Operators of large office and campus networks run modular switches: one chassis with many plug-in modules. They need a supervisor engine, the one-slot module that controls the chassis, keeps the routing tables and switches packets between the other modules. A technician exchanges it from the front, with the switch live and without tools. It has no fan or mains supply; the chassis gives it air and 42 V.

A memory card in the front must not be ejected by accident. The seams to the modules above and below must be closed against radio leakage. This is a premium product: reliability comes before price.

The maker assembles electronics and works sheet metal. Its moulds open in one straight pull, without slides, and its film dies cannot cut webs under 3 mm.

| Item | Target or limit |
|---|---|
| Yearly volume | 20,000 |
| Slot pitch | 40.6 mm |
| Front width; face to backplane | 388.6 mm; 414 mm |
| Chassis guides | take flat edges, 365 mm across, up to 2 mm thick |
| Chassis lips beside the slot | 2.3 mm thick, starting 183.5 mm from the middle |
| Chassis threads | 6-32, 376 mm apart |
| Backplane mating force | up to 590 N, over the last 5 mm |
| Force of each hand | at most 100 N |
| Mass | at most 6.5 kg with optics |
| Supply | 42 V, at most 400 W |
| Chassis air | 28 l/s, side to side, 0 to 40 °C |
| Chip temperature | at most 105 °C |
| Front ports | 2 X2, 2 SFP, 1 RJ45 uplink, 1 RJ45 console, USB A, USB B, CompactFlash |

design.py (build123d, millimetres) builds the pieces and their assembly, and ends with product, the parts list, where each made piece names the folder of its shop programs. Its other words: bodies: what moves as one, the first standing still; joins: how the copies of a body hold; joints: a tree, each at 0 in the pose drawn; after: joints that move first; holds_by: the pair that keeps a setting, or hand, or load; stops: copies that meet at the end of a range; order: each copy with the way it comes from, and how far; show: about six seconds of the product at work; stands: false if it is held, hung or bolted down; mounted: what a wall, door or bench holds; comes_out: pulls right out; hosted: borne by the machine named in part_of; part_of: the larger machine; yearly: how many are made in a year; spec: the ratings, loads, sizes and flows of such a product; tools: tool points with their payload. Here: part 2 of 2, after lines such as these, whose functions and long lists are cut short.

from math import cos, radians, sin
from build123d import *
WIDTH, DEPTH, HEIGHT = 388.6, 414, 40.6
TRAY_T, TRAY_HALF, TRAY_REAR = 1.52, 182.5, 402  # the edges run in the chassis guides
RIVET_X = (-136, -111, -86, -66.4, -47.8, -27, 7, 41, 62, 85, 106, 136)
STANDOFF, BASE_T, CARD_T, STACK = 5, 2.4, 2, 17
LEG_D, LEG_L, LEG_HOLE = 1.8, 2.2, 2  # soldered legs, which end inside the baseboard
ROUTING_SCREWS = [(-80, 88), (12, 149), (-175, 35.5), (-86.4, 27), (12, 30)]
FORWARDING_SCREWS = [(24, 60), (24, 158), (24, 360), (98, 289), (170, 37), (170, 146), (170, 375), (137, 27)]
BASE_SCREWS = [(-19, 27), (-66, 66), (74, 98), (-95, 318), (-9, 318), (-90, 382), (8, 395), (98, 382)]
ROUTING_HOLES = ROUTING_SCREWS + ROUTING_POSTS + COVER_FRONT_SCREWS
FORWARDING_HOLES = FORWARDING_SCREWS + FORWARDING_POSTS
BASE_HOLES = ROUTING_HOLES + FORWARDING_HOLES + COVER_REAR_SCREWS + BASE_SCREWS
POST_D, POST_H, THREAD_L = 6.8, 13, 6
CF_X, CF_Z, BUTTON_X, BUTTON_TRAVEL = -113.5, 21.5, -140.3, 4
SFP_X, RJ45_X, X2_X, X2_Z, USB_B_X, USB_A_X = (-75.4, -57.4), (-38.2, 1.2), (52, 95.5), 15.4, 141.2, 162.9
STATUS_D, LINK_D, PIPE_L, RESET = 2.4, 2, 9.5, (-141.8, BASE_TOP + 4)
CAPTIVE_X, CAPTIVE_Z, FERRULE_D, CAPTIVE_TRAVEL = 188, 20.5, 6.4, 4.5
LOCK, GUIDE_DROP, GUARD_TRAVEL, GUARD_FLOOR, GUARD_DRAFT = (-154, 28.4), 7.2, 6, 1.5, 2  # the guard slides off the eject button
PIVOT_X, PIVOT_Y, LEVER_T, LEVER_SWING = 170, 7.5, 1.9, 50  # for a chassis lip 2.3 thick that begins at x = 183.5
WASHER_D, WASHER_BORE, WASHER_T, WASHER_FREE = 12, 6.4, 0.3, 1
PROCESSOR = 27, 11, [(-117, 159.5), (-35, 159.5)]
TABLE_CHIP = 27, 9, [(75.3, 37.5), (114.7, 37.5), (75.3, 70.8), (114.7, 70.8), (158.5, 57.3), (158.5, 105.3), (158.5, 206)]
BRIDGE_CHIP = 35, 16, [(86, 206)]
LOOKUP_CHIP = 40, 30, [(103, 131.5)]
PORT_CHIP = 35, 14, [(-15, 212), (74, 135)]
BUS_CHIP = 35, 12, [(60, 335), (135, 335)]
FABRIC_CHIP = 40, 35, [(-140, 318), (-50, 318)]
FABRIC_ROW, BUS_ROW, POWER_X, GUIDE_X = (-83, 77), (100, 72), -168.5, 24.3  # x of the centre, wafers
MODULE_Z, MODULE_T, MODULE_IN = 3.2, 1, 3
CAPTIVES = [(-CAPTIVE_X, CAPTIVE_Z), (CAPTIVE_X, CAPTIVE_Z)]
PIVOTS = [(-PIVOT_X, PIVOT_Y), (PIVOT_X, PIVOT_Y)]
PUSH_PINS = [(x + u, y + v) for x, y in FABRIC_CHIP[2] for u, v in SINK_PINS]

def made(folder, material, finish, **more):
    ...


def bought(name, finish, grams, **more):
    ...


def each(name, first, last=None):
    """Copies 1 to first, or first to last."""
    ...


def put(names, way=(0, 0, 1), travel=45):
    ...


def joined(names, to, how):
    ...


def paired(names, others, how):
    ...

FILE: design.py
def m3(start, end, male=True):
    return {"male": male, "d": 3, "pitch": 0.5, "from": [0, 0, start], "to": [0, 0, end]}


def spacer(high):
    return bought(f"hex spacer M3 x {high}, male-female", "nickel", 2.5, material="brass C360", threads=[m3(0, -THREAD_L), m3(high, high - 7, False)])


def chip(name, sizes, grams):
    return bought(f"{name} chip BGA {sizes[0]} x {sizes[0]}, {sizes[1]} W", "dark grey plastic", grams)

OUT, BACK, DOWN = (0, -1, 0), (0, 1, 0), (0, 0, -1)
SINK, BLACK, CREAM, GREEN = ("aluminium 6063-T6", "#141418 anodised"), "black plastic", "#e6dfc8 plastic", "#1f6b45 plastic"
CAPTIVE, CARD_SOCKET = "captive panel screw 6-32, spring-loaded, press-in", "CompactFlash Type II socket with ejector and panel fingers"
X2, ADAPTER = "X2 transceiver 10 Gb/s, SC duplex, 4 W", "CompactFlash adapter module"
FABRIC_UNIT, BUS_UNIT = (f"backplane receptacle, press-fit, {wafers} wafers at 2 mm" for _, wafers in (FABRIC_ROW, BUS_ROW))
BASE_CHIPS = each("Fabric chip", 2) + each("Port chip", 2) + each("Bus chip", 2) + ["Bus converter-1"]
BASE_SINKS = each("Fabric sink", 2) + each("Medium sink", 5)
BASE_SOLDERED = BASE_CHIPS + each("SFP connector", 2) + each("X2 frame", 2) + each("Stack socket", 3) + ["Uplink jack-1", "RJ45 jack-1", "USB A socket-1", "USB B socket-1"]
BASE_PRESSED = ["Power connector-1", "Guide socket-1"]
ROUTING_PARTS = each("Processor", 2) + each("Memory socket", 2) + each("Boot socket", 2)
FORWARDING_CHIPS = each("Table chip", 7) + ["Bridge chip-1", "Lookup chip-1"]
FORWARDING_SINKS = each("Small sink", 3, 9) + ["Medium sink-6", "Long sink-1"]
PIPES = each("Status light pipe", 4) + each("Link light pipe", 5)
UNPLUG = lambda way: [[0, way * (MODULE_IN + 0.5), 0], [0, 0, 20]]

product = {
    "name": "Switch supervisor engine module",
    "yearly": 20000,
    "pieces": {
        "Tray": made("tray", "galvanised steel DX51D", "zinc steel"),
        "Insulator": made("insulator", "PC V0", BLACK),
        "Faceplate": made("faceplate", "steel DC01", "zinc steel"),
        "Overlay": made("overlay", "PC V0", "#363b3f plastic"),
        "EMI gasket": made("gasket", "stainless spring steel 301", "stainless steel", flexible=True),
        "Left lever": made("left_lever", "steel C45", "nickel"),
        "Right lever": made("right_lever", "steel C45", "nickel"),
        "Lever rivet": made("lever_rivet", "cold-heading steel C10C", "zinc steel", set=True),
        "Card guard": made("guard", "PC-ABS V0", "#33373b plastic"),
        "Lock screw": made("lock_screw", "cold-heading steel C10C", "nickel", threads=[m3(-0.5, -THREAD_L)]),
        "Post": made("post", "cold-heading steel C10C", "zinc steel", threads=[m3(-0.5, -THREAD_L)]),
        "Fabric cover": made("cover", "galvanised steel DX51D", "zinc steel"),
        "SFP cage": made("sfp_cage", "phosphor bronze", "nickel", flexible=True),  # only its fingers, tongue and leaves spring
        "Small sink": made("small_sink", *SINK),
        "Medium sink": made("medium_sink", *SINK),
        "Long sink": made("long_sink", *SINK),
        "Fabric sink": made("fabric_sink", *SINK),
        "Baseboard": made("baseboard", "FR4", GREEN),
        "Routing card": made("routing_card", "FR4", GREEN),
        "Forwarding card": made("forwarding_card", "FR4", GREEN),
        "Standoff": {"bought": f"STANDOFF M3x{STANDOFF}"},  # standoffs and stud have flush heads that clinch into the sheet
        "Clinch nut": {"bought": "CLINCH M3"},
        "Guide stud": {"bought": "STUD M3x5"},
        "Wave washer": bought(f"wave spring washer {WASHER_BORE} x {WASHER_D} x {WASHER_T}, one wave, free height {WASHER_FREE}", "blackened steel", 0.2,
                              material="spring steel"),
        **{name: {"bought": "ISO7045 M3x6"} for name in ("Board screw", "Card screw", "Cover screw")},
        "Faceplate rivet": bought("flat head solid rivet 3 x 4", "zinc steel", 0.4, material="cold-heading steel C10C", set=True),
        "Push pin": bought("heat sink push pin 3.0 with spring, 10 N", BLACK, 0.4, material="PA6 V0", flexible=True),
        "Card spacer": spacer(STACK),
        "Cover spacer": spacer(STACK + CARD_T),
        "Ferrule": bought(CAPTIVE, "stainless steel", 2),
        "Captive screw": bought(CAPTIVE, "stainless steel", 6),
        "Status light pipe": bought(f"press-in light pipe {STATUS_D} x {PIPE_L}, mitred", "clear", 0.05, material="PC"),
        "Link light pipe": bought(f"press-in light pipe {LINK_D} x {PIPE_L}", "clear", 0.05, material="PC"),
        "SFP connector": bought("SFP host connector, 20 contacts", BLACK, 1),
        "Uplink jack": bought("RJ45 jack with 1000BASE-T magnetics, 1500 V isolation, shielded, with panel fingers", "nickel", 6, inside=BLACK),
        "RJ45 jack": bought("RJ45 jack, shielded, with panel fingers", "nickel", 5, inside=BLACK),
        "USB A socket": bought(f"USB A socket with panel fingers, legs {LEG_L} long", "nickel", 2, inside=BLACK),
        "USB B socket": bought("USB B socket with panel fingers", "nickel", 4, inside=CREAM),
        "Card socket": bought(CARD_SOCKET, "nickel", 18, inside=BLACK),
        "Eject button": bought(CARD_SOCKET, BLACK, 1),
        "X2 frame": bought("X2 guide frame with gasket and 70-contact socket", "nickel", 25),
        "X2 module": bought(X2, "nickel", 110, inside=BLACK),
        "X2 sleeve": bought(X2, BLACK, 2),
        "Fabric connector": bought(FABRIC_UNIT, "dark grey plastic", 110),
        "Fabric stiffener": bought(FABRIC_UNIT, "stainless steel", 25),
        "Bus connector": bought(BUS_UNIT, "dark grey plastic", 105),
        "Bus stiffener": bought(BUS_UNIT, "stainless steel", 23),
        "Power connector": bought("backplane power and guide module, press-fit, 60 V 20 A, long earth and short sense contacts", "zinc steel", 20),
        "Guide socket": bought("backplane guide module, press-fit", "zinc steel", 12),
        "Stack socket": bought("mezzanine socket, 120 contacts and 4 power blades", BLACK, 9),
        "Stack plug": bought("mezzanine plug, 120 contacts and 4 power blades", BLACK, 5),
        "Fabric chip": chip("switch fabric", FABRIC_CHIP, 14),
        "Port chip": chip("port", PORT_CHIP, 9),
        "Bus chip": chip("bus interface", BUS_CHIP, 9),
        "Processor": chip("processor", PROCESSOR, 5),
        "Table chip": chip("search table", TABLE_CHIP, 5),
        "Bridge chip": chip("layer 2 engine", BRIDGE_CHIP, 9),
        "Lookup chip": chip("layer 3 engine", LOOKUP_CHIP, 14),
        "Bus converter": bought("bus converter module 360 W, 42 V to 12 V 30 A", BLACK, 12),
        "Memory socket": bought("SO-DIMM socket, 200 contacts, with latch clips", CREAM, 3),
        "Memory module": bought("SO-DIMM 1 GB DDR", GREEN, 7),
        "Memory chip": bought("SO-DIMM 1 GB DDR", "dark grey plastic", 1),
        "Boot socket": bought("flash module socket with latch clips", CREAM, 3),
        "Boot module": bought("flash module 64 MB", GREEN, 5),
        "Boot chip": bought("flash module 64 MB", "dark grey plastic", 1),
        "Flash adapter": bought(ADAPTER, GREEN, 7),
        "Flash header": bought(ADAPTER, CREAM, 3),
        "Flash card": bought("CompactFlash card 1 GB", "white plastic", 10),
        "Can capacitor": bought("electrolytic capacitor 470 uF 25 V, 10 x 10.5", "#3a2a80 plastic", 1.5, inside="aluminium"),
    },
    "bodies": {
        "frame": ["Tray-1"], "left lever": ["Left lever-1"], "right lever": ["Right lever-1"],
        "left screw": ["Captive screw-1"], "right screw": ["Captive screw-2"],
        "lock screw": ["Lock screw-1"], "guard": ["Card guard-1"], "button": ["Eject button-1"],
        "optic 4": ["X2 module-1", "X2 sleeve-1"], "optic 5": ["X2 module-2", "X2 sleeve-2"],
    },
    "joins": [
        *joined(each("Standoff", len(BASE_HOLES)), "Tray-1", "press"), ["Insulator-1", "Tray-1", "glue"],
        *joined(each("Lever rivet", 4) + each("Faceplate rivet", len(RIVET_X)), "Tray-1", "stake"),
        *joined(["Overlay-1", "EMI gasket-1"], "Faceplate-1", "glue"),
        *joined(each("Ferrule", 2) + PIPES + ["Clinch nut-1", "Guide stud-1"], "Faceplate-1", "press"),
        *joined(BASE_SOLDERED + each("SFP cage", 2) + ["Card socket-1"], "Baseboard-1", "solder"),  # the bought parts' leads are left out
        *joined(each("Push pin", len(PUSH_PINS)), "Baseboard-1", "snap"),
        *joined(BASE_PRESSED + ["Fabric connector-1", "Bus connector-1"], "Baseboard-1", "press"),
        *joined(ROUTING_PARTS + ["Stack plug-1"], "Routing card-1", "solder"),
        *joined(FORWARDING_CHIPS + each("Can capacitor", 5) + each("Stack plug", 2, 3), "Forwarding card-1", "solder"),
        *paired(BASE_SINKS + each("Small sink", 2) + FORWARDING_SINKS, BASE_CHIPS + each("Processor", 2) + FORWARDING_CHIPS, "glue"),
        *paired(each("Memory module", 2) + ["Flash adapter-1", "Boot module-1"], each("Memory socket", 2) + each("Boot socket", 2), "snap"),
        ["Flash card-1", "Flash header-1", "press"],  # it is plugged on, and held by the friction of 50 contacts
    ],
    "joints": [
        *[{"name": f"{side} screw", "type": "turn-slide", "on": "frame", "moves": f"{side} screw", "at": [x, 0, z], "axis": BACK,
           "range": [0, CAPTIVE_TRAVEL], "hosted": True} for side, (x, z) in zip(("left", "right"), CAPTIVES)],
        *[{"name": f"{side.lower()} lever", "type": "hinge", "on": "frame", "moves": f"{side.lower()} lever", "at": [*PIVOTS[i], TRAY_T],
           "axis": [0, 0, way], "range": [0, LEVER_SWING], "holds_by": [f"Wave washer-{i + 1}", f"{side} lever-1"]}
          for i, (side, way) in enumerate((("Left", -1), ("Right", 1)))],
        {"name": "lock", "type": "screw", "on": "frame", "moves": "lock screw", "at": [LOCK[0], 0, LOCK[1]], "axis": OUT, "pitch": 0.5,
         "range": [0, 8 * 360], "comes_out": True},
        {"name": "guard", "type": "slide", "on": "frame", "moves": "guard", "at": [LOCK[0], 0, LOCK[1]], "axis": [-1, 0, 0],
         "range": [0, GUARD_TRAVEL], "after": {"lock": 360}, "holds_by": ["Lock screw-1", "Card guard-1"]},
        {"name": "eject", "type": "slide", "on": "frame", "moves": "button", "at": [BUTTON_X, 0, CF_Z], "axis": BACK, "range": [0, BUTTON_TRAVEL],
         "after": {"lock": 360, "guard": GUARD_TRAVEL}},
        *[{"name": f"optic {i + 4}", "type": "slide", "on": "frame", "moves": f"optic {i + 4}", "at": [x, 0, X2_Z], "axis": OUT,
           "range": [0, 85], "comes_out": True} for i, x in enumerate(X2_X)],  # a module's own latches hold it until its sleeve is pulled
    ],

    "stops": [{"joint": f"{side.lower()} lever", "at": at, "between": [f"{side} lever-1", f"Lever rivet-{rivet}"]}
              for side, rivet in (("Left", 3), ("Right", 4)) for at in (0, LEVER_SWING)],
    "order": [
        {"put": ["Tray-1"]}, put(each("Standoff", len(BASE_HOLES)), DOWN, 10), put(["Insulator-1"]),
        put(["Left lever-1", "Right lever-1"]), put(each("Wave washer", 2)), put(each("Lever rivet", 4)),
        {"group": "face", "steps": [
            {"put": ["Faceplate-1"]}, put(["Clinch nut-1", "Guide stud-1"], BACK), put(["Overlay-1"], OUT), put(["EMI gasket-1"]), put(PIPES, OUT),
            put(["Ferrule-1", "Captive screw-1"], OUT), put(["Ferrule-2", "Captive screw-2"], OUT), put(["Card guard-1"], OUT), put(["Lock screw-1"], OUT)]},
        put(["@face"]), {"put": each("Faceplate rivet", len(RIVET_X)), "path": [[0, 0, 8], [0, 20, 0], [0, 0, 45]]},
        {"group": "base", "steps": [
            {"put": ["Baseboard-1"]}, put(BASE_SOLDERED), put(["Card socket-1", "Eject button-1"]), put(each("SFP cage", 2) + BASE_PRESSED),
            put(["Fabric connector-1", "Fabric stiffener-1"]), put(["Bus connector-1", "Bus stiffener-1"]), put(BASE_SINKS), put(each("Push pin", len(PUSH_PINS)))]},
        {"put": ["@base"], "path": [[0, 7, 0], [0, 0, 3], [0, 21, 0], [0, 0, 45]]},  # it comes in clear of the standoffs
        put(each("Board screw", len(BASE_SCREWS))), put(each("Card spacer", len(ROUTING_HOLES + FORWARDING_HOLES)) + each("Cover spacer", 2)),
        {"group": "routing", "steps": [{"put": ["Routing card-1"]}, put(["Stack plug-1"], DOWN), put(ROUTING_PARTS), put(each("Small sink", 2))]},
        {"group": "forwarding", "steps": [
            {"put": ["Forwarding card-1"]}, put(each("Stack plug", 2, 3), DOWN), put(FORWARDING_CHIPS + each("Can capacitor", 5)), put(FORWARDING_SINKS)]},
        {"put": ["@routing"], "path": [[0, 0, 4], [0, 10, 0], [0, 0, 45]]},
        put(["@forwarding"]), put(each("Card screw", len(ROUTING_SCREWS + FORWARDING_SCREWS)) + each("Post", 3)),
        put(["Fabric cover-1"]), put(each("Cover screw", 4)),
        *[{"put": [f"Memory module-{i}", f"Memory chip-{i}"], "path": UNPLUG(1)} for i in (1, 2)],  # modules go in tilted and swing down
        {"put": ["Boot module-1", *each("Boot chip", 2)], "path": UNPLUG(-1)},
        {"group": "flash", "steps": [{"put": ["Flash adapter-1", "Flash header-1"]}, put(["Flash card-1"], OUT)]},
        {"put": ["@flash"], "path": UNPLUG(-1)},
        *[put([f"X2 module-{i}", f"X2 sleeve-{i}"], OUT, 90) for i in (1, 2)],
    ],
    "show": [
        {"move": {"left lever": LEVER_SWING, "right lever": LEVER_SWING, "optic 4": 50}, "seconds": 1},
        {"move": {"left lever": 0, "right lever": 0}, "seconds": 1.2},
        {"move": {f"{side} screw.{how}": to for side in ("left", "right") for how, to in (("slide", CAPTIVE_TRAVEL), ("turn", 5.5 * 360))}, "seconds": 1},
        {"move": {"optic 4": 0, "lock": 360}, "seconds": 1},
        {"move": {"guard": GUARD_TRAVEL}, "seconds": 0.6},
        {"light": True, "seconds": 1.4},
    ],
    "stands": False, "mounted": ["Tray-1"], "part_of": "modular switch chassis",  # the chassis holds the ears too, by the captive screws
    "spec": {
        "size": [WIDTH, None, HEIGHT], "grams": 5220, "volts": 42, "watts": 338,
        "mates": [["SFP cage-1", "SFP cage"], ["RJ45 jack-1", "RJ45 jack"]],
        "swap": {"pull": OUT, "grip": "Left lever-1", "release": "left lever", "tools": False, "undo": each("Captive screw", 2)},
        "loads": [{"joint": "left lever", "newtons": 98}, *[{"on": f"{row} connector-1", "newtons": 295, "way": OUT} for row in ("Fabric", "Bus")]],
        "air": {"in": [1, 0, 0], "watts": 338, "rise": 10, "m_s": 2.6, "inlet": 40},  # 28 l/s through the narrowest section, of 108 cm2
    },
}
